**Background**

A joint purchasing body for water utilities buys field equipment by tender. Staff at treatment works carry cameras, instruments and sample cases between buildings, over paving, gravel and wet grass. They need a battery-powered, radio-controlled four-wheel-drive robot chassis on which each works can place its own equipment. About 200 a year will be ordered.

**Goals**

- Carry 60 kg on a flat top, with a clear area of at least 400 × 450 mm, no more than 250 mm above the ground.
- Travel at 5 km/h or more on level ground, laden.
- Climb a 15° ramp laden, and stand on it with the power off.
- Turn round within a passage 1.5 m wide.
- Work for two hours on one charge at a mean draw of 300 W.
- Stop within 1 m from full speed when the emergency stop is pressed, whatever the software does.

**Constraints**

- Supply 48 V, to suit the chargers already on site; rated drive power 1,000 W in total.
- No more than 1,200 mm long and 900 mm wide, for site gates and vans.
- At least 100 mm clear under the body.
- No more than 65 kg without load, so that three people can lift it.
- Withstand ride shocks of 3 g, laden.
- Outdoor use in rain and dust, to IP54 (IEC 60529).
- Tyres, bearings and other wearing parts must be standard trade items.
- Price aim: €6,500 each, without tax, at the yearly volume.

# The design

**Turning in a 1.5 m passage**

Steered front wheels lose at once. With a 660 mm wheelbase and 35° of lock, the outer front wheel runs on a radius of 0.66 / sin 35° = 1.15 m, a circle of 2.3 m. I fix all four axles and steer by driving the two sides at different speeds. The chassis then turns about its own middle. The price is tyre scrub, which sets the drive torque.

**Tyres that set the height**

A 13 × 5.00-6 pneumatic tyre is a trade size, 330 mm across. With the axle about halfway up a body 103 mm deep, the belly stands at 165 − 51 = 114 mm and the deck at 217 mm. A body hung below the axles would give a lower deck but lose the ground clearance.

**What each side must push**

At the limits of the brief the machine weighs 65 + 60 = 125 kg. The ramp asks 125 × 9.81 × sin 15° × 0.165 / 2 = 26 N m a side. Soft ground at 8% of the weight adds 8 N m.

Turning on the spot is worse. If all friction acts sideways, each side needs μ × 1,226 N × 660 / (2 × 668) × 0.165 m, or 60 to 80 N m for μ of 0.6 to 0.8.

The 1,000 W divides into two 500 W motors. At 3,000 rpm each gives 1.59 N m; a 30:1 planetary reducer at 90% makes that 43 N m rated, and a double overload gives 86 N m. Ramps are continuous work. Turns on dry concrete are short overloads, which a thermistor in each winding limits. The wheels turn at 100 rpm, or 6.2 km/h.

**Two gearmotors, not four**

A motor at each wheel would avoid chains, but it doubles the motors, reducers, brakes and drivers, and the price aim rules that out. It doesn't fit either: from the side wall to the brake lever one drive line takes 377 mm of the 440 mm between the walls, so two can't lie end to end.

One gearmotor therefore drives the front right wheel and one the rear left, at opposite corners. The 80 mm motor frame leaves 9 mm under the lid and 8 mm over the floor. An 08B chain on equal 16-tooth sprockets drives the other wheel of each side. With one wheel off the ground it may carry the full 86 N m: 86 / 0.0325 = 2.6 kN, against a breaking load of about 18 kN.

An Oldham coupling, rated 80 N m and 160 peak, joins reducer to axle. It accepts 4 mm of offset, so a folded and welded box needs no machined motor seats, and the reducer carries no wheel load.

**A wheel 111 mm outside a thin wall**

Each 20 mm C45 axle runs in two 6204 bearings, 63 mm apart. The outer one sits in a nose of the housing that reaches inside the hub, close to the wheel. The worst case is a turn with the weight on two diagonal wheels: 613 N up and 490 N sideways at the tyre. At the inner bearing this gives 1.9 kN vertically, and the chain adds 3.5 kN lengthways, together 4.0 kN of a static 6.55 kN.

The hub key presses on the 6061 hub with 8,600 N / (30 × 2.5 mm) = 115 MPa, under half the alloy's yield of about 240.

The housing bolts to a steel doubler 7.94 mm thick inside the wall. The wall itself is 2.5 mm S355. In 1.9 mm sheet I estimate 350 MPa beside the wall screws in that turn at 125 kg, just under the yield of 355. A margin of 1% is too thin for what holds the wheels, where a yield of 1.5 times the stress is usual. The wall bends there, so the stress falls with the square of the thickness: 350 × (1.9 / 2.5)² = 202 MPa, and the yield is 1.75 times that. Plain mild steel would reach only 1.2 times. Strain gauges must confirm it, and fatigue beside the screws from repeated turns is still to be worked out. The thicker tub costs 3 kg and 2 mm of deck height, as the upper wall screws must keep two thicknesses from the flange's bend.

**Chain slack that changes sides**

The slack run changes with the direction of drive, so a sprung tensioner on one run would be pulled straight half the time. Instead the whole idler axle unit slides in wall slots, 1 mm inward and 13 mm outward. A jack screw sets it and four wall screws lock it. Thirteen millimetres take up 26 mm of chain, after which two links can come out. Acetal guides and nylon strips catch the slack runs. Guides milled to order would break the rule for wearing parts, so these are sawn from flat bar sold by the metre. A slanting cut at each end of the top lets the chain run on.

**A box that carries the deck**

The tub is one folded blank. Two cross members run from wall to wall and reach the lid's underside, so the load passes into floor and walls. Their necks are 37 mm high and pass between the chain's two runs. The lid is 3 mm 5052, to save mass, and closes the box against twist. Four M8 screws hold it on soft foam; two bonded angles stiffen its long edges. The control panel sits at the rear, which leaves about 500 × 445 mm of clear deck.

On a bare deck the load could slide off: a full stop pushes it forward with 60 × 7.3 = 440 N, and a 3 g shock with 60 × 3 × 9.81 = 1,766 N. Four eyes for strap hooks are therefore welded outside the side walls, in line with the cross members. They need no holes, so no water gets in there. If two eyes take the whole shock lengthways, each has 883 N at 18 mm from the wall, or 15.9 N m. Half of that bends the wall on each side of the eye, over 50 mm of its height: 7,950 / 52 = 153 MPa, against the 235 that I allow. The straps' tightening force and slant have yet to be added.

**Processes for 200 a year**

This volume and the price aim don't pay for press tools or castings. Sheet parts are laser cut and folded with inside radii near the sheet thickness; the tub's family is welded, then powder coated. Housings, hubs and axles are turned from bar, with both bearing seats bored in one chucking. The rims are the one larger series, 1,600 halves: one spun shape serves both sides of every wheel, and bolting two together mounts the tyre without levers.

**Stopping and supply**

Each motor has a spring-applied 2.5 N m brake. Through the reducer that is 75 N m a side, against 26 on the ramp. The stop button breaks the supply to the main contactor and both brakes directly. On the level, 150 / 0.165 = 909 N slows 125 kg at 7.3 m/s², so braking takes about 0.2 m where the tyres grip.

The 48 V, 20 Ah pack holds 960 Wh, of which 90 Wh stay uncharged to take braking energy. At 80% use of the other 870 Wh and 300 W it lasts 2.3 hours.

Main power and signal leads pass the cross members through separate bushed holes. A guard keeps them off each chain. One service loop joins lid and tub, and no cable crosses a moving joint.

**Building and servicing from above**

The tub is welded, fitted with pressed-in studs and coated. Axle units and sprockets follow. Each gearmotor is bolted to its bracket on the bench, then lowered onto four studs. Chains are laid in the open and set before their guards go on. Loaded trays, battery, wheels and lid finish the job. With the lid off, battery, trays and guards lift straight out.

**Check against the brief**

- Payload, 60 kg: not shown yet. The bending of deck and members at 3 g, and the eyes under tightened straps, must be calculated; then to be load tested.
- Deck: met, 217 mm high, about 500 × 445 mm clear. A load centred there sits 100 mm ahead of the wheels' middle.
- Speed: met by calculation, 6.2 km/h.
- Ramp: met by calculation, 34 N m needed of 43 rated, and 75 N m to hold; grip on wet grass to be tested.
- Turning: met without load, as the corners sweep 1.3 m; to be tested laden. A load 100 mm forward moves the turning point forward too, which may use up the whole 1.5 m, and dry concrete asks up to 80 of the 86 N m. The laden sweep must be calculated before release; the load may have to sit further back, and the reducers may need a higher ratio.
- Running time: met by calculation, 2.3 hours.
- Emergency stop: to be tested, with brake delay and on grass.
- Supply and drive power: met, 48 V and 2 × 500 W. The site's chargers are still to be checked: they should end at 53.3 V, to leave room for braking energy, and give about 5 A.
- Size: met, 800 mm wide and 990 mm long, or 1,016 mm with both idlers fully out.
- Ground clearance: met, 114 mm, less a few millimetres as the laden tyres flatten.
- Mass: estimated at 58 to 63 kg; to be weighed.
- 3 g shocks: to be tested; I estimate 170 MPa in the walls at 125 kg.
- IP54: to be tested.
- Trade wearing parts: met. Tyres, bearings, shaft seals, chains and sprockets are catalogue items, and the four chain guides are lengths of trade flat bar, which a works can saw and drill itself.
- Price: not costed. Two drives, folded sheet and shared rim halves serve it.

Some weak spots stay open. A drop that gives more than about 6 g, such as off a high kerb, will leave some camber; if the buyer expects such drops, the walls must be thicker. Long turning on dry concrete trips the drivers; the buyer must say how long such turns last. The welds at the lid's corner nuts will tire under repeated full twist, so those corners must be strengthened. The brake releases are under the lid, so a dead machine must be opened before it can be pushed, unless the buyer asks for a sealed release outside.

design.py (build123d, millimetres) builds the pieces and their assembly, and ends with product, the parts list, where each made piece names the folder of its shop programs. Its other words: bodies: what moves as one, the first standing still; joins: how the copies of a body hold; joints: a tree, each at 0 in the pose drawn; couples: gears, screws, belts and cables; rolls: how it runs on the floor; cables: drawn only; order: each copy with the way it comes from, and how far; show: about six seconds of the product at work; along: threaded on before the wire is fixed; carries: the load of its use; yearly: how many are made in a year; spec: the ratings, loads, sizes and flows of such a product; drives: what moves each axis; tools: tool points with their payload; unit: two parts of one bought reducer or screw. Part 1 of 3:

FILE: design.py
"""Four-wheel-drive skid-steer chassis: two gearmotors, a chain on each side, 60 kg payload."""
import math

from build123d import *


# ---- Main sizes. x: along the axles, y: forward, z: up
CHAIN_PITCH, CHAIN_LINKS, TEETH = 12.7, 120, 16  # ISO 606 08B
WHEELBASE, TRACK = (CHAIN_LINKS - TEETH) / 2 * CHAIN_PITCH, 668  # a new chain lies straight on this wheelbase
TYRE_R = 165
BODY_W, BODY_L, BODY_H, BODY_DROP = 445, 785, 103, 50.6  # the drop is from the axles to the belly
SHEET, TUB_SHEET, PLATE, THICK_PLATE, ALU_SHEET = 1.9, 2.5, 4.76, 7.94, 3.04  # stock gauges
BEND_R = SHEET
CLEAR = {3: 3.4, 3.5: 3.9, 4: 4.5, 5: 5.5, 6: 6.6, 8: 9}  # clearance holes, ISO 273 medium
LEAD_IN = 0.5

# ---- Tub and lid
AXLE_Z = TYRE_R
BELLY_Z = AXLE_Z - BODY_DROP
FLOOR_Z = BELLY_Z + TUB_SHEET
DECK_Z = BELLY_Z + BODY_H
LID_Z = DECK_Z - ALU_SHEET
FOAM, FOAM_SET = 3, 2  # foam as cut and as squeezed
TUB_H = LID_Z - FOAM_SET - BELLY_Z
FLANGE, RAIL_GAP = 16, 0.5  # return flange
RAIL_L, RAIL_H = BODY_W - 2 * (FLANGE + RAIL_GAP), 18
GASKET_W, GASKET_INSET = 10, 5
LID_CORNER_R, LID_HOLE = 3, 10  # coarse clearance for the welded nuts
LID_BOLT_INSET = (25, 29)
LID_BOLTS = [(sx * (BODY_W / 2 - LID_BOLT_INSET[0]), sy * (BODY_L / 2 - LID_BOLT_INSET[1])) for sx, sy in ((1, 1), (1, -1), (-1, -1), (-1, 1))]
GUSSET_LEG, GUSSET_TIP, GUSSET_INSET = 60, 16, 8  # corner bracket under the flanges
LID_NUT_D, LID_NUT_SHANK_D, LID_NUT_SHANK_L = 16, 12, 5
LID_NUT_H = TUB_SHEET + FOAM_SET
RIB_L, RIB_W, RIB_H, RIB_X = 600, 20, 25, 205  # angles under the lid's long edges
WELD_GAP = 0.2
MEMBER_Y, MEMBER_FLANGE, MEMBER_FLANGE_L = 90, 18, 348  # cross members
MEMBER_L, MEMBER_H = BODY_W - 2 * (TUB_SHEET + WELD_GAP), LID_Z - FLOOR_Z
MEMBER_NECK, MEMBER_NECK_R, MEMBER_POST_GAP = (143, 180), 6, 7  # the neck lies between the chain's two runs
MEMBER_WINDOW, MEMBER_WINDOW_PITCH = (56, 50, 12), 74
EYE_OUT, EYE_H, EYE_R, EYE_HOLE_D, EYE_HOLE_AT = 32, 50, 12, 16, 18  # lashing eyes
EYE_Y = MEMBER_Y + SHEET / 2  # in line with the cross members' webs
WAY_X, POWER_Z, SIGNAL_Z, WAY_D = 138, 148, 186, 30  # cable ways
WAYS = [(sx * WAY_X, z) for sx in (-1, 1) for z in (POWER_Z, SIGNAL_Z)]

# ---- Axle unit. Places along an axle count outward from the side wall's outer face
HOUSING_SQ, HOUSING_L, HOUSING_D, HOUSING_TAPER = 62, 42, 84, 9
NOSE_D, NOSE_PLAY = 55, 2  # the nose carries the outer bearing inside the hub
STEP_SQ, STEP_R, STEP_PLAY, HOUSING_GAP = 57, 4.5, 0.4, 0.5  # the step passes through the wall and sits on the doubler
SPIGOT_D, SPIGOT_L, SPIGOT_HOLE = 54, 22, 54.4
HOUSING_SCREW_SQ, HOUSING_THREAD_L, HOUSING_DRILL_L = 48, 16, 20
WALL_SCREWS = (76, 68)  # kept two thicknesses from the bends
WALL_WASHER = (6.4, 16, 3)  # it bridges the slot and backs the wall up to the flange's bend
DOUBLER_SHORT, DOUBLER_LONG, DOUBLER_H, DOUBLER_R = 44, 58, 81, 3  # from the axle toward the end wall and toward the middle
BEARING_BORE, BEARING_D, BEARING_W, BEARING_LAND = 20, 47, 14, 28.6  # 6204
SHOULDER_D, SHOULDER_L = 41, 3
SPACER_D, SPACER_BORE, SPACER_L, SPACER_CHAMFER = 26, 20.1, 49, 0.3
OUTER_SPACER_D, OUTER_SPACER_BORE = 46.9, 41
INNER_BEARING = SHOULDER_L - SPIGOT_L
OUTER_BEARING = INNER_BEARING + BEARING_W + SPACER_L
BORE_CLIP_GROOVE_D, BORE_CLIP_GROOVE_W, BORE_CLIP_T = 49.5, 1.85, 1.75  # DIN 472, 47 mm
CLIP_GROOVE_D, CLIP_GROOVE_W, CLIP_T = 19, 1.3, 1.2  # DIN 471, 20 mm
SEAL_W = 7  # DIN 3760, 28 x 47
COLLAR_D, COLLAR_L = 28, 12
COLLAR_AT = OUTER_BEARING + BEARING_W
HUB_AT = COLLAR_AT + COLLAR_L
NOSE_END = HUB_AT - NOSE_PLAY
SEAT_D, SLIP_D, RELIEF_D = 20.01, 19.97, 19.8  # k6 under the bearings, f7 in hub and sprocket
AXLE_TIP, IDLER_END, DRIVE_END = 110, -58, -88
AXLE_THREAD_L, AXLE_DRILL_L = 20, 25
KEY_W, KEYSEAT_DEPTH, KEYWAY_TOP = 6, 3.5, 12.8  # DIN 6885 on 20 mm
HUB_KEY, SPROCKET_KEY, COUPLING_KEY, REDUCER_KEY = (90, 36), (-42, 25), (-72, 28), (20, 28)  # middle and length

# ---- Chain tension: a jack screw moves each idler's axle unit along slots in the wall, and its four wall screws lock it
SLACKEN, TAKE_UP = 1, 13  # 13 mm take up 26 mm of chain: two pitches, or 1.7% of wear
JACK_W, JACK_IN, JACK_SCREW_L, JACK_CORNER = 14, 6, 25, 3
JACK_AT = DOUBLER_LONG + SLACKEN + 1
JACK_H, JACK_UP = TUB_H - 2 * TUB_SHEET - WELD_GAP, AXLE_Z - FLOOR_Z
SLOT_SEAL = (25, 80, 8)  # as cut; the doubler squeezes it against the end wall, by a third on a new chain

# ---- Wheel
WHEEL_AT = (TRACK - BODY_W) / 2
HUB_D, HUB_START = 70, HOUSING_L + NOSE_PLAY
HUB_MOUTH_D = NOSE_D + NOSE_PLAY
HUB_FACE = WHEEL_AT - ALU_SHEET
HUB_FLANGE_D, HUB_FLANGE_T, HUB_FILLET = 94, 14, 1.5
PILOT_D, PILOT_L, RECESS_D = 40, 8, 30
RECESS_AT = AXLE_TIP + 1
HUB_WASHER = (9, 28, 4)  # thick and hard, as it bridges the hub's bore
WHEEL_BOLT_PCD, RIM_BOLT_PCD = 78, 108
BEAD_R = 75.8  # bead seat of a 6 inch rim, 151.6 mm
RIM_HOLE_D, RIM_BEND_R = 40.4, 7.6
WELL_R, WELL_Z, SEAT_Z, RIM_FLANGE_Z, LIP_START_R, LIP_R, LIP_Z = 68, 20, 29, 52.5, 88, 94, 58.5  # on the sheet's middle line
VALVE_R, VALVE_D, VALVE_L, NOTCH_W, NOTCH_DEPTH = 59, 8, 34, 12, 5.5
TYRE_SECTION = [(TYRE_R, 0), (162, 22), (154, 43), (141, 59), (132, 63.5), (118, 65), (105, 62.5), (96, 57)]  # radius, half width
TYRE_INSIDE = [(154, 0), (151, 21), (143, 40), (131, 53), (117, 58), (101, 52), (88, 41), (BEAD_R, 37)]
TUBE_WALL, TUBE_R = 1.2, WELL_R + ALU_SHEET / 2 + 0.1
GROOVES, GROOVE_W, GROOVE_DEPTH = 24, 5, 4
GROOVE_WAVE = [(0, 0), (10, 0.8), (20, 3.3), (27, 7), (35, 12.2), (42, 16.3), (50, 19.5), (60, 21.8), (74, 23)]  # mm across the tread, degrees behind the crown
GROOVE_BREAK, GROOVE_LINK_END = (39, 46), 26
TYRE_RIBS = [(79, 1.5), (106, 1.2)]  # rings at the tread's edge and above the bead: mm from the crown, height
TYRE_CLOCK = (94, 100, 101, 91)  # each tyre's angle on its rim

# ---- Chain drive, ISO 606 08B
ROLLER_D, CHAIN_INNER_W, LINK_H, LINK_T, PIN_D, PIN_L = 8.51, 7.75, 11.8, 1.6, 4.45, 17
PITCH_R = CHAIN_PITCH / 2 / math.sin(math.pi / TEETH)
SPROCKET_D, TOOTH_W, ROLLER_SEAT_R, SEAT_ANGLE = 70, 7.2, 4.35, 124
TOOTH_FLANK_R, TOOTH_BEVEL = 27, (4, 1.2)
SPROCKET_HUB_D, SPROCKET_L, SPROCKET_SPACER_L, SET_SCREW_L = 50, 28, 8, 12
CLIP_GROOVE_AT = INNER_BEARING - CLIP_GROOVE_W
SPROCKET_TO = CLIP_GROOVE_AT - SPROCKET_SPACER_L
SPROCKET_FROM, CHAIN_AT = SPROCKET_TO - SPROCKET_L, SPROCKET_TO - TOOTH_W / 2
CHAIN_X, SET_SCREW_AT = BODY_W / 2 + CHAIN_AT, -46
GUIDE_L, GUIDE_H, GUIDE_W, GUIDE_BEVEL, GUIDE_GAP = 36, 40, 20, (10, 4), 2  # a slack upper run lands on the guides
GUIDE_SCREWS, GUIDE_PILOT_D, GUIDE_PILOT_L = (22, 34), 2.8, 15  # below the top
GUIDE_TOP = AXLE_Z + PITCH_R - LINK_H / 2 - GUIDE_GAP
STRIP_SIZE, STRIP_PITCH = (20, 160, 3), 192  # and a slack lower run on the wear strips
GUARD_L, GUARD_X, GUARD_H, GUARD_FOOT, GUARD_TOP = 570, 176, 91, 19, 24
GUARD_STUDS, GUARD_STUD_X = (-230, 0, 230), 166
GUARD_NOTCH_W, GUARD_NOTCH_R = MEMBER_FLANGE + 6, 4
GUARD_NOTCH_Y, GUARD_NOTCH_H = MEMBER_Y + MEMBER_FLANGE / 2, MEMBER_NECK[1] + 3 - FLOOR_Z

# ---- Oldham coupling: it takes 4 mm of offset and 3 degrees between axle and reducer, and passes no thrust
COUPLING_D, COUPLING_HUB_L, COUPLING_NECK_D, COUPLING_NECK_L, COUPLING_GAP = 68, 26, 50, 14, 22
TONGUE_W, TONGUE_H, TONGUE_PLAY, DISC_BORE, DISC_PLAY = 22, 10, 0.1, 34, 1
COUPLING_AT = SPROCKET_FROM - COUPLING_HUB_L - COUPLING_GAP / 2

# ---- Gearmotor and its bracket
MOTOR_SQ, REDUCER_L, MOTOR_L, BRAKE_D, BRAKE_L = 80, 100, 105, 72, 35
LEVER_HUB_D, LEVER_L, LEVER_W, LEVER_T = 22, 40, 12, 5
REDUCER_COLLAR_D, REDUCER_COLLAR_L = 25, 4
MOTOR_FACE = COUPLING_AT - COUPLING_GAP / 2 - COUPLING_HUB_L - REDUCER_COLLAR_L
REDUCER_PILOT_D, REDUCER_PILOT_L, REDUCER_PCD, REDUCER_SHAFT_L, REDUCER_THREAD_L = 60, 3, 70, 40, 12
CARRIER_D, CARRIER_FROM, CARRIER_TO, INPUT_D, ADAPTER_L, RUNNING = 56, -62, -30, 24, 22, 0.05
MOTOR_PILOT_D, MOTOR_PCD, MOTOR_FLANGE_T = 70, 90, 10
ROTOR_D, ROTOR_L, ROTOR_SHAFT_D, ROTOR_SHAFT_L, ROTOR_FLAT = 44, 70, 14, 30, 6
RATIO, MOTOR_WATTS, MOTOR_RPM, EFFICIENCY = 30, 500, 3000, 0.9
WHEEL_TORQUE = round(MOTOR_WATTS / (MOTOR_RPM * math.pi / 30) * RATIO * EFFICIENCY)
MOTOR_PLUGS, MOTOR_PLUG_UP, MOTOR_PLUG_OUT = {"brake": 34, "phases": 52, "hall": 70}, 27, 44
BRACKET_HALF, BRACKET_TOP, BRACKET_ARM, BRACKET_SLOPE, BRACKET_ARM_H, BRACKET_FOOT = 46, 42, 216, 20, 28, 40
PILOT_PLAY, BRACKET_THROAT = 0.2, (24, 16)
BRACKET_STUDS, BRACKET_STUD_OUT, BRACKET_STUD_L = (40, -42, -113, -208), 28, 15  # they locate the foot and hold it down
MOTOR_PAD, MOTOR_PAD_AT = (30, 60, 9.5), -94  # under the flanges between reducer and motor, near their centre of mass
TRIM_SPAN, TRIM_WALL, TRIM_LEG = (-210, -70), 2.5, 8

# ---- Battery
BATTERY_SIZE = (250, 170, 72)
PAD_SIZE, PAD_R, PAD_PITCH = (236, 40), 4, 110
BATTERY_Z = FLOOR_Z + FOAM_SET
CHEEK_X, CHEEK_H, CHEEK_FLANGE = 127, 88, 28
STRAP_W, STRAP_DIP_X, STRAP_SCREW_X, STRAP_SLOT = 40, 125, 144, 8
STRAP_Z = BATTERY_Z + BATTERY_SIZE[2] + FOAM_SET
STRAP_RISE = FLOOR_Z + CHEEK_H - STRAP_Z
BATTERY_PLUG_Y, CONTROL_PLUG_Z, PACK_FUSE_SIZE = -52, 178, (21, 26, 14)

# ---- Trays and electrics: each unit by its middle on the floor plan and its screws about that middle
TRAY_SIZE, TRAY_CENTRE, TRAY_R, STANDOFF_L = (238, 170), (-35, 199), 5, 8
TRAY_Z = BELLY_Z + STANDOFF_L
TRAY_TOP = TRAY_Z + ALU_SHEET
TRAY_SCREWS = [(-146, 122), (-146, 188), (-8, 276), (76, 122), (76, 276)]
EAR_T, TERMINAL_UP, LOW_UP, SOCKET, PROUD = 4, 24.6, 9, 7, 1.5
DRIVER_BASE, DRIVER_CASE, DRIVER_AT = (136, 82), (110, 82, 34), (-84, 240)
DRIVER_SCREWS = [(sx * 62, sy * 28) for sx in (-1, 1) for sy in (-1, 1)]
DRIVER_PLUGS, DRIVER_PLUG_Y, DRIVER_PLUG_H, DRIVER_DC_X, DRIVER_LOOP_Y = {"phases": 32, "hall": 14, "signal": -40}, -14, 6, -38, -32
FUSE_SIZE, FUSE_AT, FUSE_SCREWS = (48, 24, 30), (74, -150), [(-30, 0), (30, 0)]
CONTACTOR_SIZE, CONTACTOR_AT, CONTACTOR_SCREWS = (42, 38, 42), (0, -150), [(0, -26), (0, 26)]
BLOCK_SIZE, BLOCK_AT, BLOCK_SCREWS = (32, 42, 32), (-52, -139), [(-22, 0), (22, 0)]
FUSE_BOX_SIZE, FUSE_BOX_AT, FUSE_BOX_SCREWS = (42, 44, 30), (-50, -248), [(-27, 0), (27, 0)]
RESISTOR_SIZE, RESISTOR_AT, RESISTOR_SCREWS = (28, 14, 14), (-16, -206), [(-8, -13), (8, 13)]
DIODE_SIZE, DIODE_AT, DIODE_SCREWS = (20, 14, 14), (-54, -206), [(0, -13), (0, 13)]
CONVERTER_SIZE, CONVERTER_AT, CONVERTER_SCREWS = (56, 52, 30), (-44, 156), [(-35, 0), (35, 0)]
CHOPPER_SIZE, CHOPPER_AT, CHOPPER_SCREWS = (52, 56, 30), (40, 158), [(-32, 0), (32, 0)]
BOARD_SIZE, BOARD_AT, BOARD_HOLE_D, BOARD_R = (90, 64, 1.6), (36, 236), 3.2, 2
BOARD_SCREWS = [(sx * 41, sy * 28) for sx in (-1, 1) for sy in (-1, 1)]
BOARD_POST_L = 10
BOARD_Z = TRAY_Z + BOARD_POST_L
BOARD_PLUGS = {"supply": (-4, -26), "panel": (-24, -26), "receiver": (14, -26), "bus": (28, -26), "right driver": (-39, -6), "right brake": (-39, 14),
               "coil": (39, -16), "left brake": (39, -4), "left driver": (39, 12), "serial": (18, 27)}
LID_PLUG_SIZE, LID_PLUG_AT = (18, 60, 16), (-110, -208)
RECEIVER_SIZE, RECEIVER_AT = (26, 42, 14), (105, -170)  # under the lid, beside the antenna's jack
CABLE_POST_SIZE, CABLE_POSTS = (26, 14, 30.5), [(-143, -132), (-143, -212)]

# ---- Control panel. Its parts are placed about the plate's middle
PANEL_SIZE, PANEL_R, PANEL_Y, PANEL_SCREWS = (142, 98), 10, -208, (121, 79)
PANEL_FOAM, PANEL_FOAM_INSET, SHIM = 1.5, 1, (5.3, 10, 1)  # the gasket, and the washers that limit its squeeze
PANEL_Z = DECK_Z + SHIM[2] + SHEET
PANEL_CUTOUT = (116, 86, 22)
START_AT, KEY_AT, STOP_AT, CHARGE_AT, METER_AT = (-42, 23), (-42, -26), (-9, -26), (-8, 25), (32, 0)
SWITCH_THREAD, STOP_THREAD, SWITCH_DEPTH = 19, 16, 36  # standard panel switches
BEZEL_D, KEY_HEAD_H, MUSHROOM_D, MUSHROOM_TOP = 22, 12, 24, 23
CHARGE_BODY_D, CHARGE_FLANGE, CHARGE_FLANGE_T, CHARGE_SCREW_SQ, CHARGE_CAP_D, CHARGE_CAP_TOP = 22, 34, 3, 26, 29, 14
METER_BEZEL, METER_BODY = (31, 58, 4), (27, 54, 18)
CHARGE_TETHER_WAY, KEY_TETHER_WAY = 112, -60
PANEL_PLAY = 0.3
ANTENNA_AT, SMA_D, SMA_L, SMA_HOLE = (105, -210), 6.35, 14, 6.6  # SMA bulkhead jack

# ---- Standard parts
CAP_HEAD = {3: (5.5, 3, 2.5), 4: (7, 4, 3), 5: (8.5, 5, 4), 6: (10, 6, 5), 8: (13, 8, 6)}  # ISO 4762: head, height, key
BUTTON_HEAD = {3: (5.7, 1.65, 2), 5: (9.5, 2.75, 3)}  # ISO 7380
CLINCH = {3: (6.3, 1.5, 4.2), 4: (7.9, 2, 5.4), 5: (8.7, 2, 6.4)}  # body, height, shank
STANDOFF_D = {3: 4.2, 5: 7.1}
WASHER_T = 1.6

UP = (Align.CENTER, Align.CENTER, Align.MIN)
DOWN = (Align.CENTER, Align.CENTER, Align.MAX)


def turned(*outline):
    """The half section of a piece that is round about z, from (radius, z) corners."""
    with BuildSketch(Plane.XZ) as section:
        Polygon(*outline, align=None)
    return section.sketch


def folded(plane, corners, thickness=SHEET, radius=BEND_R):
    """The section of a bent sheet, from the corners of its middle line."""
    with BuildSketch(plane) as section:
        with BuildLine():
            FilletPolyline(*corners, radius=radius + thickness / 2)
            offset(amount=thickness / 2, side=Side.BOTH, kind=Kind.ARC)
        make_face()
        for end, before in ((corners[0], corners[1]), (corners[-1], corners[-2])):
            way = math.degrees(math.atan2(end[1] - before[1], end[0] - before[0]))
            with Locations(Location(end, way)):
                Rectangle(thickness, 1.2 * thickness, align=(Align.MIN, Align.CENTER), mode=Mode.SUBTRACT)
    return section.sketch


def both_ends(points):
    """Places in the front half, and the same places half a turn round in the rear half."""
    return [(s * x, s * y) for s in (1, -1) for x, y in points]


def about(middle, points):
    return [(middle[0] + x, middle[1] + y) for x, y in points]


def grid(across, along):
    return [(sx * across / 2, sy * along / 2) for sx in (-1, 1) for sy in (-1, 1)]


def ring(diameter, start=0):
    return [(diameter / 2 * math.cos(math.radians(a)), diameter / 2 * math.sin(math.radians(a))) for a in range(start, 360, 90)]


BRACKET_HOLES = both_ends([(BODY_W / 2 + MOTOR_FACE + BRACKET_STUD_OUT, WHEELBASE / 2 + y) for y in BRACKET_STUDS])
GUARD_HOLES = both_ends([(GUARD_STUD_X, y) for y in GUARD_STUDS])
STRAP_SCREWS = both_ends([(STRAP_SCREW_X, 0)])
FLOOR_HOLES = [(both_ends(TRAY_SCREWS), STANDOFF_D[5]), (BRACKET_HOLES + GUARD_HOLES, 5)]
GUIDE_HOLES = [(side * CHAIN_X, GUIDE_TOP - down) for side in (1, -1) for down in GUIDE_SCREWS]
CONTROL_SCREWS = [*about(DRIVER_AT, DRIVER_SCREWS), *about(CONVERTER_AT, CONVERTER_SCREWS), *about(CHOPPER_AT, CHOPPER_SCREWS)]
POWER_SCREWS = [*both_ends(about(DRIVER_AT, DRIVER_SCREWS))[4:], *about(FUSE_AT, FUSE_SCREWS), *about(CONTACTOR_AT, CONTACTOR_SCREWS), *about(BLOCK_AT, BLOCK_SCREWS),
                *about(FUSE_BOX_AT, FUSE_BOX_SCREWS), *about(RESISTOR_AT, RESISTOR_SCREWS), *about(DIODE_AT, DIODE_SCREWS)]


# ======== Body

def wall_openings():
    """A side wall's window and four screw holes at each axle, about the middle between the axles; at the idler they are slots."""
    window, travel = STEP_SQ + STEP_PLAY, SLACKEN + TAKE_UP
    with BuildSketch() as openings:
        with Locations((WHEELBASE / 2, 0)):
            RectangleRounded(window, window, STEP_R)
            with GridLocations(*WALL_SCREWS, 2, 2):
                Circle(CLEAR[6] / 2)
        with Locations((SLACKEN - travel / 2 - WHEELBASE / 2, 0)):
            RectangleRounded(window + travel, window, STEP_R)
            with GridLocations(*WALL_SCREWS, 2, 2):
                SlotCenterToCenter(travel, CLEAR[6])
    return openings.sketch


def make_tub():
    """One blank: floor, end walls, and side walls with return flanges. The end walls cover the side walls' edges; the corners are drawn as welded shut."""
    half_w, half_l, bend, mid = BODY_W / 2, BODY_L / 2, 2 * TUB_SHEET, TUB_SHEET / 2
    side = [(half_w - mid, mid), (half_w - mid, TUB_H - mid), (half_w - FLANGE, TUB_H - mid)]
    end = [(half_l - mid, mid), (half_l - mid, TUB_H)]
    with BuildPart() as tub:
        extrude(folded(Plane.XZ, [(-x, z) for x, z in side[::-1]] + side, TUB_SHEET, TUB_SHEET), amount=half_l - TUB_SHEET, both=True)
        # corner reliefs; the corner welds fill them
        with GridLocations(0, BODY_L, 1, 2):
            Box(BODY_W, 2 * bend, bend, align=UP, mode=Mode.SUBTRACT)
        extrude(folded(Plane.YZ, [(-y, z) for y, z in end[::-1]] + end, TUB_SHEET, TUB_SHEET), amount=half_w - bend, both=True)
        with Locations((0, 0, bend)):
            with GridLocations(0, BODY_L - TUB_SHEET, 1, 2):
                Box(BODY_W, TUB_SHEET, TUB_H - bend, align=UP)
        for side in (1, -1):
            with BuildSketch(Plane((0, 0, AXLE_Z - BELLY_Z), x_dir=(0, side, 0), z_dir=(side, 0, 0))):
                add(wall_openings())
            extrude(amount=BODY_W, mode=Mode.SUBTRACT)
        # pressed-in studs and standoffs fill every hole of the floor
        with BuildSketch():
            for points, d in FLOOR_HOLES:
                with Locations(*points):
                    Circle(d / 2)
        extrude(amount=TUB_SHEET, mode=Mode.SUBTRACT)
    return tub.part


def angle(length, width, depth, thickness=SHEET):
    """A bent angle along x whose origin is its outer top edge."""
    mid = thickness / 2
    with BuildPart() as bar:
        extrude(folded(Plane.YZ, [(-mid, -depth), (-mid, -mid), (-width, -mid)], thickness, thickness), amount=length / 2, both=True)
    return bar.part


def make_end_rail():
    """Inside each end wall, it carries the gasket between the side flanges."""
    return angle(RAIL_L, FLANGE - TUB_SHEET, RAIL_H, TUB_SHEET)


def make_lid_rib():
    """It keeps the lid's long edge straight on the gasket when the load stands off centre."""
    return angle(RIB_L, RIB_W, RIB_H)


def member_web():
    """A cross member seen along the tub, above the floor: full height under the lid, a neck between the chain's runs, and a post on each side wall."""
    low, high = (z - FLOOR_Z for z in MEMBER_NECK)
    body, post, wall = MEMBER_FLANGE_L / 2, BODY_W / 2 - FLANGE, MEMBER_L / 2
    top = MEMBER_H - MEMBER_POST_GAP
    right = [(body, 0), (body, low), (post, low), (post, MEMBER_POST_GAP), (wall, MEMBER_POST_GAP), (wall, top), (post, top), (post, high), (body, high), (body, MEMBER_H)]
    with BuildSketch() as web:
        Polygon(*right, *[(-x, z) for x, z in right[::-1]], align=None)
        fillet(web.vertices().filter_by_position(Axis.Y, low - 1, high + 1), MEMBER_NECK_R)
        for points, d in ((WAYS, WAY_D), (GUIDE_HOLES, CLEAR[3.5])):
            with Locations(*about((0, -FLOOR_Z), points)):
                Circle(d / 2, mode=Mode.SUBTRACT)
        with Locations((0, MEMBER_H / 2)):
            with GridLocations(MEMBER_WINDOW_PITCH, 0, 3, 1):
                RectangleRounded(*MEMBER_WINDOW, mode=Mode.SUBTRACT)
    return web.sketch


def make_cross_member():
    """A channel on edge from wall to wall: it carries the lid and the floor, and walls in the battery."""
    mid = SHEET / 2
    with BuildPart() as member:
        extrude(folded(Plane.YZ, [(MEMBER_FLANGE, mid), (mid, mid), (mid, MEMBER_H - mid), (MEMBER_FLANGE, MEMBER_H - mid)]), amount=MEMBER_L / 2, both=True)
        with BuildSketch(Plane.XZ):
            add(member_web())
        extrude(amount=-MEMBER_FLANGE, mode=Mode.INTERSECT)
    return member.part


def make_jack_post():
    """It stands on the floor against the side wall, up to the flange; x runs in from the wall."""
    with BuildPart() as post:
        with BuildSketch() as outline:
            Rectangle(JACK_W, JACK_H, align=(Align.MIN, Align.MIN))
            chamfer(outline.vertices().group_by(Axis.X)[0], JACK_CORNER)
            with Locations((JACK_IN, JACK_UP)):
                Circle(6 / 2, mode=Mode.SUBTRACT)
        extrude(amount=PLATE)
    return post.part


def make_lashing_eye():
    """A lug for a strap's hook, welded outside a side wall; x runs out from the wall."""
    with BuildPart() as eye:
        with BuildSketch() as outline:
            Rectangle(EYE_OUT, EYE_H, align=(Align.MIN, Align.CENTER))
            fillet(outline.vertices().group_by(Axis.X)[-1], EYE_R)
            with Locations((EYE_HOLE_AT, 0)):
                Circle(EYE_HOLE_D / 2, mode=Mode.SUBTRACT)
        extrude(amount=PLATE / 2, both=True)
    return eye.part


def make_corner_bracket():
    """A gusset under two flanges; its origin is the tub's corner. The bolt lies just off its line of symmetry."""
    far = GUSSET_INSET + GUSSET_LEG
    with BuildPart() as bracket:
        with BuildSketch() as outline:
            Polygon((-GUSSET_INSET, -GUSSET_INSET), (-far, -GUSSET_INSET), (-far, -GUSSET_TIP), (-GUSSET_TIP, -far), (-GUSSET_INSET, -far), align=None)
            fillet(outline.vertices(), 2)
            with Locations((-LID_BOLT_INSET[0], -LID_BOLT_INSET[1])):
                Circle(LID_NUT_SHANK_D / 2 + 0.1, mode=Mode.SUBTRACT)
        extrude(amount=SHEET / 2, both=True)
    return bracket.part


def make_lid_nut():
    """A weld boss whose head stops the lid at the gasket's working height."""
    with BuildPart() as nut:
        Cylinder(LID_NUT_D / 2, LID_NUT_H, align=UP)
        Cylinder(LID_NUT_SHANK_D / 2, LID_NUT_SHANK_L, align=DOWN)
        ends = nut.edges().filter_by(GeomType.CIRCLE).sort_by(Axis.Z)
        chamfer([ends[0], ends[-1]], LEAD_IN)
        Hole(8 / 2)
    return nut.part


def make_lid():
    with BuildPart() as lid:
        with BuildSketch():
            RectangleRounded(BODY_W, BODY_L, LID_CORNER_R)
            with Locations(*LID_BOLTS):
                Circle(LID_HOLE / 2, mode=Mode.SUBTRACT)
            with Locations(ANTENNA_AT):
                Circle(SMA_HOLE / 2, mode=Mode.SUBTRACT)
            with Locations((0, PANEL_Y)):
                RectangleRounded(*PANEL_CUTOUT, mode=Mode.SUBTRACT)
                with Locations(*grid(*PANEL_SCREWS)):
                    Circle(CLINCH[5][2] / 2, mode=Mode.SUBTRACT)
        extrude(amount=ALU_SHEET)
    return lid.part


def make_control_plate():
    with BuildPart() as plate:
        with BuildSketch():
            RectangleRounded(*PANEL_SIZE, PANEL_R)
            for points, d in ((grid(*PANEL_SCREWS), CLEAR[5]), (about(CHARGE_AT, grid(CHARGE_SCREW_SQ, CHARGE_SCREW_SQ)), CLEAR[3]),
                              ([START_AT, KEY_AT], SWITCH_THREAD + PANEL_PLAY), ([STOP_AT], STOP_THREAD + PANEL_PLAY), ([CHARGE_AT], CHARGE_BODY_D + PANEL_PLAY)):
                with Locations(*points):
                    Circle(d / 2, mode=Mode.SUBTRACT)
            with Locations(METER_AT):
                Rectangle(METER_BODY[0] + PANEL_PLAY, METER_BODY[1] + PANEL_PLAY, mode=Mode.SUBTRACT)
        extrude(amount=SHEET)
    return plate.part


def make_lid_gasket():
    with BuildPart() as gasket:
        with BuildSketch():
            RectangleRounded(BODY_W - 2 * GASKET_INSET, BODY_L - 2 * GASKET_INSET, 2)
            Rectangle(BODY_W - 2 * (GASKET_INSET + GASKET_W), BODY_L - 2 * (GASKET_INSET + GASKET_W), mode=Mode.SUBTRACT)
        extrude(amount=FOAM)
    return gasket.part


def make_panel_gasket():
    with BuildPart() as gasket:
        with BuildSketch():
            RectangleRounded(*[size - 2 * PANEL_FOAM_INSET for size in PANEL_SIZE], PANEL_R - PANEL_FOAM_INSET)
            RectangleRounded(*PANEL_CUTOUT, mode=Mode.SUBTRACT)
            with Locations(*grid(*PANEL_SCREWS)):
                Circle(SHIM[1] / 2 + 0.2, mode=Mode.SUBTRACT)
        extrude(amount=PANEL_FOAM)
    return gasket.part


# ======== Axle unit: z runs outward along the axle from the wall's outer face, y is up

def make_doubler():
    """It carries the housing and covers the wall's openings; +x is toward the end wall. Both faces are bedded in non-setting sealant."""
    with BuildPart() as doubler:
        with BuildSketch():
            with Locations(((DOUBLER_SHORT - DOUBLER_LONG) / 2, 0)):
                RectangleRounded(DOUBLER_SHORT + DOUBLER_LONG, DOUBLER_H, DOUBLER_R)
            for points, d in (([(0, 0)], SPIGOT_HOLE), (grid(HOUSING_SCREW_SQ, HOUSING_SCREW_SQ), CLEAR[6]), (grid(*WALL_SCREWS), 6)):
                with Locations(*points):
                    Circle(d / 2, mode=Mode.SUBTRACT)
        extrude(amount=THICK_PLATE)
    return doubler.part


def make_axle_housing():
    """Both bearings and the seal sit in one bore, 47 H7. It is screwed to its doubler alone, and stands clear of the wall."""
    bore, groove, nose = BEARING_D / 2, BORE_CLIP_GROOVE_D / 2, NOSE_D / 2
    with BuildPart() as housing:
        revolve(turned((SHOULDER_D / 2, -SPIGOT_L), (SPIGOT_D / 2 - 1, -SPIGOT_L), (SPIGOT_D / 2, 1 - SPIGOT_L), (SPIGOT_D / 2, -TUB_SHEET), (HOUSING_D / 2, -TUB_SHEET),
                       (HOUSING_D / 2, HOUSING_L - HOUSING_TAPER), (HOUSING_SQ / 2 - LEAD_IN, HOUSING_L), (nose, HOUSING_L), (nose, NOSE_END - LEAD_IN), (nose - LEAD_IN, NOSE_END),
                       (bore + LEAD_IN, NOSE_END), (bore, NOSE_END - LEAD_IN), (bore, INNER_BEARING), (SHOULDER_D / 2, INNER_BEARING)))
        with Locations((0, 0, COLLAR_AT)):
            Cylinder(groove, BORE_CLIP_GROOVE_W, align=UP, mode=Mode.SUBTRACT)
        Box(HOUSING_SQ, HOUSING_SQ, 2 * NOSE_END, mode=Mode.INTERSECT)
        with BuildSketch(Plane.XY.offset(-TUB_SHEET)):
            Rectangle(HOUSING_D, HOUSING_D)
            RectangleRounded(STEP_SQ, STEP_SQ, STEP_R, mode=Mode.SUBTRACT)
        extrude(amount=TUB_SHEET + HOUSING_GAP, mode=Mode.SUBTRACT)
        with Locations(*[(x, y, -TUB_SHEET) for x, y in grid(HOUSING_SCREW_SQ, HOUSING_SCREW_SQ)]):
            Cylinder(6 / 2, HOUSING_THREAD_L, align=UP, mode=Mode.SUBTRACT)
            Cylinder(5 / 2, HOUSING_DRILL_L, align=UP, mode=Mode.SUBTRACT)
    return housing.part


def keyseat(middle, length):
    """The outline of a parallel key's seat on top of a 20 mm shaft, at its floor."""
    with BuildSketch(Plane((0, BEARING_BORE / 2 - KEYSEAT_DEPTH, middle), x_dir=(0, 0, 1), z_dir=(0, 1, 0))) as seat:
        SlotOverall(length, KEY_W)
    return seat.sketch


def axle(end, keys):
    slip, seat, relief, collar = SLIP_D / 2, SEAT_D / 2, RELIEF_D / 2, COLLAR_D / 2
    between = (INNER_BEARING + BEARING_W, OUTER_BEARING)
    with BuildPart() as shaft:
        revolve(turned((0, end), (slip - 1, end), (slip, end + 1), (slip, CLIP_GROOVE_AT), (CLIP_GROOVE_D / 2, CLIP_GROOVE_AT), (CLIP_GROOVE_D / 2, INNER_BEARING),
                       (seat, INNER_BEARING), (seat, between[0]), (relief, between[0] + 1), (relief, between[1] - 1), (seat, between[1]), (seat, COLLAR_AT),
                       (collar, COLLAR_AT), (collar, HUB_AT - LEAD_IN), (collar - LEAD_IN, HUB_AT), (slip, HUB_AT), (slip, AXLE_TIP - 1), (slip - 1, AXLE_TIP), (0, AXLE_TIP)))
        for key in keys:
            extrude(keyseat(*key), amount=KEY_W, mode=Mode.SUBTRACT)
        with Locations((0, 0, AXLE_TIP)):
            Hole(8 / 2, AXLE_THREAD_L)
            Hole(6.8 / 2, AXLE_DRILL_L)
    return shaft.part


def make_drive_axle():
    return axle(DRIVE_END, (HUB_KEY, SPROCKET_KEY, COUPLING_KEY))


def make_idler_axle():
    return axle(IDLER_END, (HUB_KEY, SPROCKET_KEY))


def spacer(outside, bore, length):
    with BuildPart() as sleeve:
        Cylinder(outside / 2, length, align=UP)
        Hole(bore / 2)
        chamfer(sleeve.edges().filter_by(GeomType.CIRCLE), SPACER_CHAMFER)
    return sleeve.part


def make_inner_spacer():
    """With the outer spacer, a matched pair between the two bearings."""
    return spacer(SPACER_D, SPACER_BORE, SPACER_L)


def make_outer_spacer():
    return spacer(OUTER_SPACER_D, OUTER_SPACER_BORE, SPACER_L)


def make_sprocket_spacer():
    """The sprocket stops on it, in line with its fellow."""
    return spacer(SPACER_D, SPACER_BORE, SPROCKET_SPACER_L)


def keyed_bore():
    """A 20 H7 bore with its DIN 6885 keyway on top."""
    with BuildSketch() as bore:
        Circle(BEARING_BORE / 2)
        Rectangle(KEY_W, KEYWAY_TOP, align=(Align.CENTER, Align.MIN))
    return bore.sketch


def make_hub():
    """Its barrel reaches over the housing's nose, and keeps dirt from the seal."""
    bore, mouth, barrel, flange, pilot = BEARING_BORE / 2, HUB_MOUTH_D / 2, HUB_D / 2, HUB_FLANGE_D / 2, PILOT_D / 2
    back, tip = HUB_FACE - HUB_FLANGE_T, HUB_FACE + PILOT_L
    with BuildPart() as hub:
        revolve(turned((bore, HUB_AT + LEAD_IN), (bore + LEAD_IN, HUB_AT), (mouth, HUB_AT), (mouth, HUB_START + LEAD_IN), (mouth + LEAD_IN, HUB_START),
                       (barrel - LEAD_IN, HUB_START), (barrel, HUB_START + LEAD_IN), (barrel, back), (flange - LEAD_IN, back),
                       (flange, back + LEAD_IN), (flange, HUB_FACE - LEAD_IN), (flange - LEAD_IN, HUB_FACE), (pilot, HUB_FACE), (pilot, tip - 1), (pilot - 1, tip),
                       (RECESS_D / 2 + LEAD_IN, tip), (RECESS_D / 2, tip - LEAD_IN), (RECESS_D / 2, RECESS_AT), (bore, RECESS_AT)))
        fillet([e for e in hub.edges().filter_by(GeomType.CIRCLE).filter_by_position(Axis.Z, back, back) if abs(e.radius - barrel) < 0.1], HUB_FILLET)
        extrude(keyed_bore(), amount=tip, mode=Mode.SUBTRACT)
        with Locations(*[(x, y, HUB_FACE) for x, y in ring(WHEEL_BOLT_PCD)]):
            Hole(8 / 2, HUB_FLANGE_T)
    return hub.part


# ======== Wheel: z = 0 is its middle plane

RIM_LINE = [(RIM_HOLE_D / 2, ALU_SHEET / 2), (WELL_R, ALU_SHEET / 2), (WELL_R, WELL_Z), (BEAD_R - ALU_SHEET / 2, SEAT_Z),
            (BEAD_R - ALU_SHEET / 2, RIM_FLANGE_Z), (LIP_START_R, RIM_FLANGE_Z), (LIP_R, LIP_Z)]


def make_rim_half():
    """A spun dish; two stand back to back as a split rim, and their notches pass the valve."""
    with BuildPart() as rim:
        revolve(folded(Plane.XZ, RIM_LINE, ALU_SHEET, RIM_BEND_R - ALU_SHEET / 2))
        with BuildSketch():
            with Locations(*ring(WHEEL_BOLT_PCD)):
                Circle(CLEAR[8] / 2)
            with Locations(*ring(RIM_BOLT_PCD, 45)):
                Circle(CLEAR[6] / 2)
            with Locations((0, (VALVE_R + BEAD_R) / 2)):
                SlotCenterToCenter(BEAD_R - VALVE_R, NOTCH_W, rotation=90)
        extrude(amount=NOTCH_DEPTH, mode=Mode.SUBTRACT)
    return rim.part


def across(half):
    """A tyre's half section and its mirror image, from bead to bead."""
    return [(r, -w) for r, w in half[:0:-1]] + half


def tread_groove(crown, path, depth):
    """The room of one groove; path: (mm across the tread, degrees round the tyre)."""
    def on_tread(s, angle):
        u, turn = 0.5 + s / crown.length, Axis.Z
        spot, way = crown @ u, crown % u
        return Vector(spot.X, 0, spot.Y).rotate(turn, angle), Vector(way.Y, 0, -way.X).rotate(turn, angle)

    spots = [on_tread(*p) for p in path]
    sections = []
    for k, (spot, normal) in enumerate(spots):
        side = (spots[min(k + 1, len(spots) - 1)][0] - spots[max(k - 1, 0)][0]).cross(normal).normalized() * GROOVE_W / 2
        sections.append(Wire.make_polygon([spot + side + normal * 2, spot - side + normal * 2, spot - side * 0.8 - normal * depth, spot + side * 0.8 - normal * depth]))
    return Solid.make_loft(sections)


def make_tyre():
    """13 x 5.00-6 with a wave tread: each groove breaks on one side, where a short link joins it to the next."""
    pitch, flange = 360 / GROOVES, RIM_FLANGE_Z - ALU_SHEET / 2
    heel = RIM_BEND_R - ALU_SHEET / 2
    crown = Edge.make_spline([Vector(p) for p in across(TYRE_SECTION)])
    wave = Edge.make_spline([Vector(p) for p in [(-s, a) for s, a in GROOVE_WAVE[:0:-1]] + GROOVE_WAVE])
    edge = GROOVE_WAVE[-1][0]

    def lag(s):
        return wave.find_intersection_points(Axis((s, 0, 0), (0, 1, 0)))[0].Y

    def run(start, end, steps):
        return [(s := start + (end - start) * k / steps, lag(s)) for k in range(steps + 1)]

    link = [(GROOVE_BREAK[0] + (GROOVE_LINK_END - GROOVE_BREAK[0]) * f, lag(GROOVE_BREAK[0] - 2) * (1 - f) + (pitch + lag(GROOVE_LINK_END)) * f) for f in (0, 0.5, 1)]
    paths = [(run(-edge, GROOVE_BREAK[0], 18), GROOVE_DEPTH), (run(GROOVE_BREAK[1], edge, 4), GROOVE_DEPTH), (link, 0.8 * GROOVE_DEPTH)]
    pair = [tread_groove(crown, [(hand * s, a + shift) for s, a in path], depth) for hand, shift in ((-1, 0), (1, pitch)) for path, depth in paths]
    with BuildPart() as tyre:
        with BuildSketch(Plane.XZ):
            with BuildLine():
                add(crown)
                Spline(*across(TYRE_INSIDE))
                for s in (-1, 1):
                    bead = [TYRE_INSIDE[-1], (BEAD_R, flange - heel), (BEAD_R + heel, flange), (LIP_START_R + 1, flange), TYRE_SECTION[-1]]
                    toe, seat, face, lip, wall = [(r, s * w) for r, w in bead]
                    Line(toe, seat)
                    RadiusArc(seat, face, s * heel)
                    Polyline(face, lip, wall)
            make_face()
            for s, height in TYRE_RIBS:
                with Locations(*[crown @ (0.5 + side * s / crown.length) for side in (-1, 1)]):
                    Circle(height)
        revolve()
        with PolarLocations(0, GROOVES // 2):
            add(pair, mode=Mode.SUBTRACT)
    return tyre.part


def make_inner_tube():
    """Inflated, it lines the tyre and lies in the rim's well."""
    middle = (TYRE_INSIDE[0][0] + BEAD_R) / 2
    with BuildPart() as tube:
        for inset, mode in ((0.1, Mode.ADD), (TUBE_WALL, Mode.SUBTRACT)):
            lining = across([(r - inset * (r - middle) / (middle - BEAD_R), w - inset * w / 40) for r, w in TYRE_INSIDE])
            well = [(BEAD_R + inset, SEAT_Z - 3), (TUBE_R + inset - 0.1, WELL_Z - 3)]
            with BuildSketch(Plane.XZ):
                with BuildLine():
                    Spline(*lining)
                    Polyline(lining[-1], *well, *[(r, -w) for r, w in well[::-1]], lining[0])
                make_face()
            revolve(mode=mode)
    return tube.part


def make_valve():
    """The tube's bent valve with its cap; its foot is vulcanised to the tube."""
    with BuildPart() as valve:
        with BuildLine(Plane.YZ) as stem:
            FilletPolyline((BEAD_R, 0), (VALVE_R, 0), (VALVE_R, VALVE_L), radius=0.6 * VALVE_D)
        with BuildSketch(Plane(stem.line @ 0, z_dir=stem.line % 0)):
            Circle(VALVE_D / 2 - 0.5)
        sweep()
        with Locations((0, VALVE_R, VALVE_L)):
            Cylinder(VALVE_D / 2 + 0.5, 10, align=DOWN)
        Cylinder(TUBE_R, 3 * VALVE_L, mode=Mode.INTERSECT)
    return valve.part


# ======== Chain drive

def tooth_gap():
    """ISO 606 gap on the x axis: the end of the roller seat, the middle of the flank's arc, and the flank's end beyond the tip circle."""
    out = Vector(-1, 0).rotate(Axis.Z, -SEAT_ANGLE / 2)
    seat_end = Vector(PITCH_R, 0) + out * ROLLER_SEAT_R
    centre = seat_end + out * TOOTH_FLANK_R
    return seat_end, centre, centre + (seat_end - centre).rotate(Axis.Z, 15)


def make_sprocket():
    bore, tip, hub = BEARING_BORE / 2, SPROCKET_D / 2, SPROCKET_HUB_D / 2
    near, far, (bevel_r, bevel_z) = SPROCKET_TO - TOOTH_W, SPROCKET_TO, TOOTH_BEVEL
    seat_end, _, flank_end = tooth_gap()
    with BuildPart() as sprocket:
        revolve(turned((bore, SPROCKET_FROM + LEAD_IN), (bore + LEAD_IN, SPROCKET_FROM), (hub - LEAD_IN, SPROCKET_FROM), (hub, SPROCKET_FROM + LEAD_IN), (hub, near),
                       (tip - bevel_r, near), (tip, near + bevel_z), (tip, far - bevel_z), (tip - bevel_r, far), (bore + LEAD_IN, far), (bore, far - LEAD_IN)))
        with BuildSketch(mode=Mode.PRIVATE) as gap:
            with BuildLine():
                RadiusArc(seat_end, flank_end, -TOOTH_FLANK_R)
                mirror(about=Plane.XZ)
                ThreePointArc(seat_end, (PITCH_R - ROLLER_SEAT_R, 0), (seat_end.X, -seat_end.Y))
                Line(flank_end, (flank_end.X, -flank_end.Y))
            make_face()
        with BuildSketch(Plane.XY.offset(near)):
            with PolarLocations(0, TEETH):
                add(gap.sketch)
        extrude(amount=TOOTH_W, mode=Mode.SUBTRACT)
        extrude(keyed_bore(), amount=SPROCKET_FROM, mode=Mode.SUBTRACT)
        with Locations(Plane((0, 0, SET_SCREW_AT), z_dir=(0, 1, 0))):
            Cylinder(6 / 2, hub, align=UP, mode=Mode.SUBTRACT)
    return sprocket.part


def chain_pins():
    """The pins' places: along the upper run and round one sprocket, and the same half a turn round."""
    half = WHEELBASE / 2
    run = [(CHAIN_PITCH * k - half, PITCH_R) for k in range((CHAIN_LINKS - TEETH) // 2)]
    wrap = [(half + PITCH_R * math.sin(a := 2 * math.pi * k / TEETH), PITCH_R * math.cos(a)) for k in range(TEETH // 2)]
    return both_ends(run + wrap)


def make_chain():
    """Its bushes and its joining link aren't drawn"""
    pins = [Vector(p) for p in chain_pins()]
    links = [Location((a + b) / 2, math.degrees(math.atan2((b - a).Y, (b - a).X))) for a, b in zip(pins, pins[1:] + pins[:1])]
    with BuildPart() as chain:
        for layer in (0, 1):
            with BuildSketch(*[Plane.XY.offset(s * (CHAIN_INNER_W / 2 + (layer + 0.5) * LINK_T) - LINK_T / 2) for s in (-1, 1)]):
                with Locations(*links[layer::2]):
                    SlotCenterToCenter(CHAIN_PITCH, LINK_H - layer)
            extrude(amount=LINK_T)
        with Locations(*pins):
            Cylinder(ROLLER_D / 2, CHAIN_INNER_W)
            Cylinder(PIN_D / 2, PIN_L)
    return chain.part


def make_coupling_hub():
    """Keyed neck, flange and tongue; z = 0 is the end that stops on the shaft."""
    with BuildPart() as hub:
        Cylinder(COUPLING_NECK_D / 2, COUPLING_NECK_L, align=UP)
        with Locations((0, 0, COUPLING_NECK_L)):
            Cylinder(COUPLING_D / 2, COUPLING_HUB_L - COUPLING_NECK_L, align=UP)
        with BuildSketch(Plane.XY.offset(COUPLING_HUB_L)):
            Circle(COUPLING_D / 2)
            Rectangle(TONGUE_W, COUPLING_D, mode=Mode.INTERSECT)
            Rectangle(COUPLING_D, 2 * KEYWAY_TOP + 1, mode=Mode.SUBTRACT)
        extrude(amount=TONGUE_H)
        chamfer(hub.faces().sort_by(Axis.Z)[-2:].edges(), LEAD_IN)
        extrude(keyed_bore(), amount=COUPLING_HUB_L, mode=Mode.SUBTRACT)
        with Locations(Plane((0, 0, COUPLING_NECK_L / 2), z_dir=(0, 1, 0))):
            Cylinder(6 / 2, COUPLING_NECK_D / 2, align=UP, mode=Mode.SUBTRACT)
    return hub.part


def make_coupling_disc():
    """Its slot toward the axle stands upright while the gearmotor is lowered in."""
    slot, floor = TONGUE_W + TONGUE_PLAY, COUPLING_GAP / 2 - TONGUE_H - DISC_PLAY
    with BuildPart() as disc:
        Cylinder(COUPLING_D / 2, COUPLING_GAP - 2 * DISC_PLAY)
        Hole(DISC_BORE / 2)
        with Locations((0, 0, floor)):
            Box(slot, COUPLING_D, COUPLING_GAP, align=UP, mode=Mode.SUBTRACT)
        with Locations((0, 0, -floor)):
            Box(COUPLING_D, slot, COUPLING_GAP, align=DOWN, mode=Mode.SUBTRACT)
    return disc.part


def bracket_outline():
    """The motor bracket's upright, seen along the axle."""
    foot = FLOOR_Z - AXLE_Z
    return [(-BRACKET_ARM, foot), (BRACKET_HALF, foot), (BRACKET_HALF, BRACKET_TOP), (-BRACKET_HALF, BRACKET_TOP),
            (-BRACKET_HALF - BRACKET_SLOPE, foot + BRACKET_ARM_H), (-BRACKET_ARM, foot + BRACKET_ARM_H)]


def reducer_opening():
    """The seat of the reducer's pilot, with an open slot for each of its screws."""
    with BuildSketch() as opening:
        Circle((REDUCER_PILOT_D + PILOT_PLAY) / 2)
        for way in (45, 135):
            SlotCenterToCenter(REDUCER_PCD, CLEAR[6], rotation=way)
    return opening.sketch

def make_motor_bracket():
    """An angle whose long foot carries the reducer's reaction to the floor beside the cross member."""
    foot, mid = FLOOR_Z - AXLE_Z, PLATE / 2
    with BuildPart() as bracket:
        extrude(folded(Plane.YZ, [(BRACKET_TOP, mid), (foot + mid, mid), (foot + mid, BRACKET_FOOT)], PLATE, PLATE), amount=BRACKET_ARM, both=True)
        with BuildSketch() as upright:
            Polygon(*bracket_outline(), align=None)
            fillet(upright.vertices().filter_by_position(Axis.Y, foot + 1, BRACKET_TOP), 6)
            add(reducer_opening(), mode=Mode.SUBTRACT)
        extrude(amount=BRACKET_FOOT, mode=Mode.INTERSECT)
        # the opening runs on through the bend, so that bending can't pull it out of round
        with BuildSketch(Plane.XZ):
            RectangleRounded(BRACKET_THROAT[0], 2 * BRACKET_THROAT[1], 3)
        extrude(amount=-foot, mode=Mode.SUBTRACT)
        with Locations(*[Plane((x, foot, BRACKET_STUD_OUT), z_dir=(0, 1, 0)) for x in BRACKET_STUDS]):
            Cylinder(CLEAR[5] / 2, PLATE, align=UP, mode=Mode.SUBTRACT)
    return bracket.part


def make_edge_trim():
    """It covers the bracket's arm where leads cross; y = 0 is the arm's edge."""
    length = TRIM_SPAN[1] - TRIM_SPAN[0]
    with BuildPart() as trim:
        with BuildSketch(Plane.YZ) as section:
            with Locations((TRIM_WALL, PLATE / 2)):
                Rectangle(TRIM_WALL + TRIM_LEG, PLATE + 2 * TRIM_WALL, align=(Align.MAX, Align.CENTER))
            fillet(section.vertices().group_by(Axis.X)[-1], TRIM_WALL)
            Rectangle(TRIM_LEG, PLATE, align=(Align.MAX, Align.MIN), mode=Mode.SUBTRACT)
        extrude(amount=length)
    return trim.part


def make_chain_guard():
    """It keeps the harness from the chain. It goes in after the chain, over the cross members' necks, and lifts straight out."""
    mid = SHEET / 2
    with BuildPart() as guard:
        extrude(folded(Plane.XZ, [(-GUARD_FOOT, mid), (mid, mid), (mid, GUARD_H - mid), (GUARD_TOP, GUARD_H - mid)]), amount=GUARD_L / 2, both=True)
        with Locations(*[(GUARD_STUD_X - GUARD_X, y) for y in GUARD_STUDS]):
            Cylinder(CLEAR[5] / 2, SHEET, align=UP, mode=Mode.SUBTRACT)
        with BuildSketch(Plane.YZ):
            with GridLocations(2 * GUARD_NOTCH_Y, 0, 2, 1):
                RectangleRounded(GUARD_NOTCH_W, 2 * GUARD_NOTCH_H, GUARD_NOTCH_R)
        extrude(amount=GUARD_FOOT, both=True, mode=Mode.SUBTRACT)
    return guard.part


def guide_outline():
    """A chain guide from the side; the middle of its top is the origin."""
    half, (run, drop) = GUIDE_L / 2, GUIDE_BEVEL
    with BuildSketch() as outline:
        Polygon((-half, -GUIDE_H), (half, -GUIDE_H), (half, -drop), (half - run, 0), (run - half, 0), (-half, -drop), align=None)
    return outline.sketch


def make_chain_guide():
    """Sawn from flat bar; its end is screwed to a cross member's neck."""
    with BuildPart() as guide:
        extrude(guide_outline(), amount=GUIDE_W)
        with Locations(*[Plane((GUIDE_L / 2, -down, GUIDE_W / 2), z_dir=(1, 0, 0)) for down in GUIDE_SCREWS]):
            Hole(GUIDE_PILOT_D / 2, GUIDE_PILOT_L)
    return guide.part


def make_block(size):
    """Pads, strips and seals that are sold cut to size."""
    with BuildPart() as block:
        Box(*size, align=UP)
    return block.part


# ======== Gearmotor: z = 0 is the reducer's mounting face

def make_reducer():
    """Ring gear case with its output flange and the motor's adapter."""
    carrier, sleeve, collar = CARRIER_D / 2 + 1, INPUT_D / 2 + RUNNING, REDUCER_COLLAR_D / 2 + RUNNING
    with BuildPart() as case:
        Cylinder(MOTOR_SQ / 2 - 0.5, REDUCER_L, align=DOWN)
        Cylinder(REDUCER_PILOT_D / 2, REDUCER_PILOT_L, align=UP)
        chamfer(case.edges().sort_by(Axis.Z)[-1], LEAD_IN)
        with BuildSketch(Plane.XY.offset(-REDUCER_L)):
            RectangleRounded(MOTOR_SQ, MOTOR_SQ, 6)
            with Locations(*ring(MOTOR_PCD, 45)):
                Circle(CLEAR[5] / 2, mode=Mode.SUBTRACT)
        extrude(amount=ADAPTER_L)
        revolve(turned((0, REDUCER_PILOT_L), (collar, REDUCER_PILOT_L), (collar, CARRIER_TO + RUNNING), (carrier, CARRIER_TO + RUNNING), (carrier, CARRIER_FROM - RUNNING),
                       (sleeve, CARRIER_FROM - RUNNING), (sleeve, 5 - REDUCER_L), (MOTOR_PILOT_D / 2, 5 - REDUCER_L), (MOTOR_PILOT_D / 2, -REDUCER_L), (0, -REDUCER_L)), mode=Mode.SUBTRACT)
        with Locations(*ring(REDUCER_PCD, 45)):
            Cylinder(6 / 2, REDUCER_THREAD_L, align=DOWN, mode=Mode.SUBTRACT)
    return case.part


def make_reducer_shaft():
    """The planet carrier with its keyed output shaft."""
    with BuildPart() as shaft:
        revolve(turned((0, CARRIER_FROM), (CARRIER_D / 2, CARRIER_FROM), (CARRIER_D / 2, CARRIER_TO), (REDUCER_COLLAR_D / 2, CARRIER_TO), (REDUCER_COLLAR_D / 2, REDUCER_COLLAR_L),
                       (SLIP_D / 2, REDUCER_COLLAR_L), (SLIP_D / 2, REDUCER_SHAFT_L - 1), (SLIP_D / 2 - 1, REDUCER_SHAFT_L), (0, REDUCER_SHAFT_L)))
        extrude(keyseat(*REDUCER_KEY), amount=KEY_W, mode=Mode.SUBTRACT)
    return shaft.part


def make_reducer_input():
    """The sun's hollow shaft; the motor's flatted shaft drives it."""
    with BuildPart() as sleeve:
        with Locations((0, 0, CARRIER_FROM - RUNNING)):
            Cylinder(INPUT_D / 2, REDUCER_L + CARRIER_FROM - 6, align=DOWN)
        with BuildSketch(Plane.XY.offset(-REDUCER_L)):
            Circle(ROTOR_SHAFT_D / 2 + 0.01)
            with Locations((0, ROTOR_FLAT + 0.01)):
                Rectangle(ROTOR_SHAFT_D, ROTOR_SHAFT_D, align=(Align.CENTER, Align.MIN), mode=Mode.SUBTRACT)
        extrude(amount=ROTOR_SHAFT_L, mode=Mode.SUBTRACT)
    return sleeve.part


def make_motor():
    """Flange, stator case and a terminal box with three keyed sockets on its inboard side."""
    plugs = [-BODY_W / 2 - MOTOR_FACE - x for x in MOTOR_PLUGS.values()]
    with BuildPart() as motor:
        with BuildSketch(Plane.XY.offset(-REDUCER_L)):
            RectangleRounded(MOTOR_SQ, MOTOR_SQ, 6)
            with Locations(*ring(MOTOR_PCD, 45)):
                Circle(5 / 2, mode=Mode.SUBTRACT)
        extrude(amount=-MOTOR_FLANGE_T)
        with Locations((0, 0, -REDUCER_L)):
            Cylinder(MOTOR_SQ / 2 - 1, MOTOR_L, align=DOWN)
            Cylinder(MOTOR_PILOT_D / 2 - 0.02, 3, align=UP)
        with Locations((2 - MOTOR_PLUG_OUT, MOTOR_PLUG_UP, plugs[1])):
            Box(16, 14, 56, align=(Align.MIN, Align.CENTER, Align.CENTER))
        with Locations(*[(-MOTOR_PLUG_OUT, MOTOR_PLUG_UP, z) for z in plugs]):
            Box(4, 10, 14, align=(Align.MIN, Align.CENTER, Align.CENTER))
        Hole(ROTOR_SHAFT_D / 2 + RUNNING)
        with Locations((0, 0, -REDUCER_L - MOTOR_L / 2)):
            Cylinder(ROTOR_D / 2 + 0.5, ROTOR_L + 2 * RUNNING, mode=Mode.SUBTRACT)
    return motor.part


def make_motor_brake():
    with BuildPart() as brake:
        with Locations((0, 0, -REDUCER_L - MOTOR_L)):
            Cylinder(BRAKE_D / 2, BRAKE_L, align=DOWN)
            chamfer(brake.edges().sort_by(Axis.Z)[0], 2)
            Hole(ROTOR_SHAFT_D / 2 + RUNNING, BRAKE_L - 6)
    return brake.part


def make_brake_lever():
    """A quarter turn frees the brake for pushing, and opens the loop that lets the driver run; it is drawn in its driving place"""
    with BuildPart() as lever:
        with BuildSketch(Plane.XY.offset(-REDUCER_L - MOTOR_L - BRAKE_L)):
            Circle(LEVER_HUB_D / 2)
            with Locations((0, LEVER_L / 2)):
                SlotOverall(LEVER_L, LEVER_W, rotation=90)
        extrude(amount=-LEVER_T)
    return lever.part


def make_motor_rotor():
    with BuildPart() as rotor:
        with Locations((0, 0, ROTOR_SHAFT_L - REDUCER_L)):
            Cylinder(ROTOR_SHAFT_D / 2, ROTOR_SHAFT_L + MOTOR_L + BRAKE_L - 8, align=DOWN)
        with Locations((0, 0, -REDUCER_L - MOTOR_L / 2)):
            Cylinder(ROTOR_D / 2, ROTOR_L)
        with Locations((0, ROTOR_FLAT, 5 - REDUCER_L)):
            Box(ROTOR_SHAFT_D, ROTOR_SHAFT_D, ROTOR_SHAFT_L, align=(Align.CENTER, Align.MIN, Align.MIN), mode=Mode.SUBTRACT)
    return rotor.part


# ======== Battery and electrics

def make_battery():
    """Main plug on the right end, control and charging plug on the left; both pull off before the pack is lifted, but are drawn with it"""
    with BuildPart() as battery:
        Box(*BATTERY_SIZE, align=UP)
        fillet(battery.edges(), 4)
        for side, z in ((1, POWER_Z), (-1, CONTROL_PLUG_Z)):
            with Locations((side * (BATTERY_SIZE[0] / 2 + 10), BATTERY_PLUG_Y, z - BATTERY_Z)):
                Box(22, 22, 14, align=(Align.CENTER, Align.MIN, Align.CENTER))
    return battery.part


def make_pack_fuse():
    """A covered holder on the pack's end, plugged straight into its control outlet."""
    with BuildPart() as holder:
        Box(*PACK_FUSE_SIZE, align=(Align.MAX, Align.MAX, Align.CENTER))
        chamfer(holder.edges().filter_by(Axis.Y).group_by(Axis.X)[0], 1)
    return holder.part


def make_battery_pad():
    with BuildPart() as pad:
        with BuildSketch():
            RectangleRounded(*PAD_SIZE, PAD_R)
        extrude(amount=FOAM)
    return pad.part
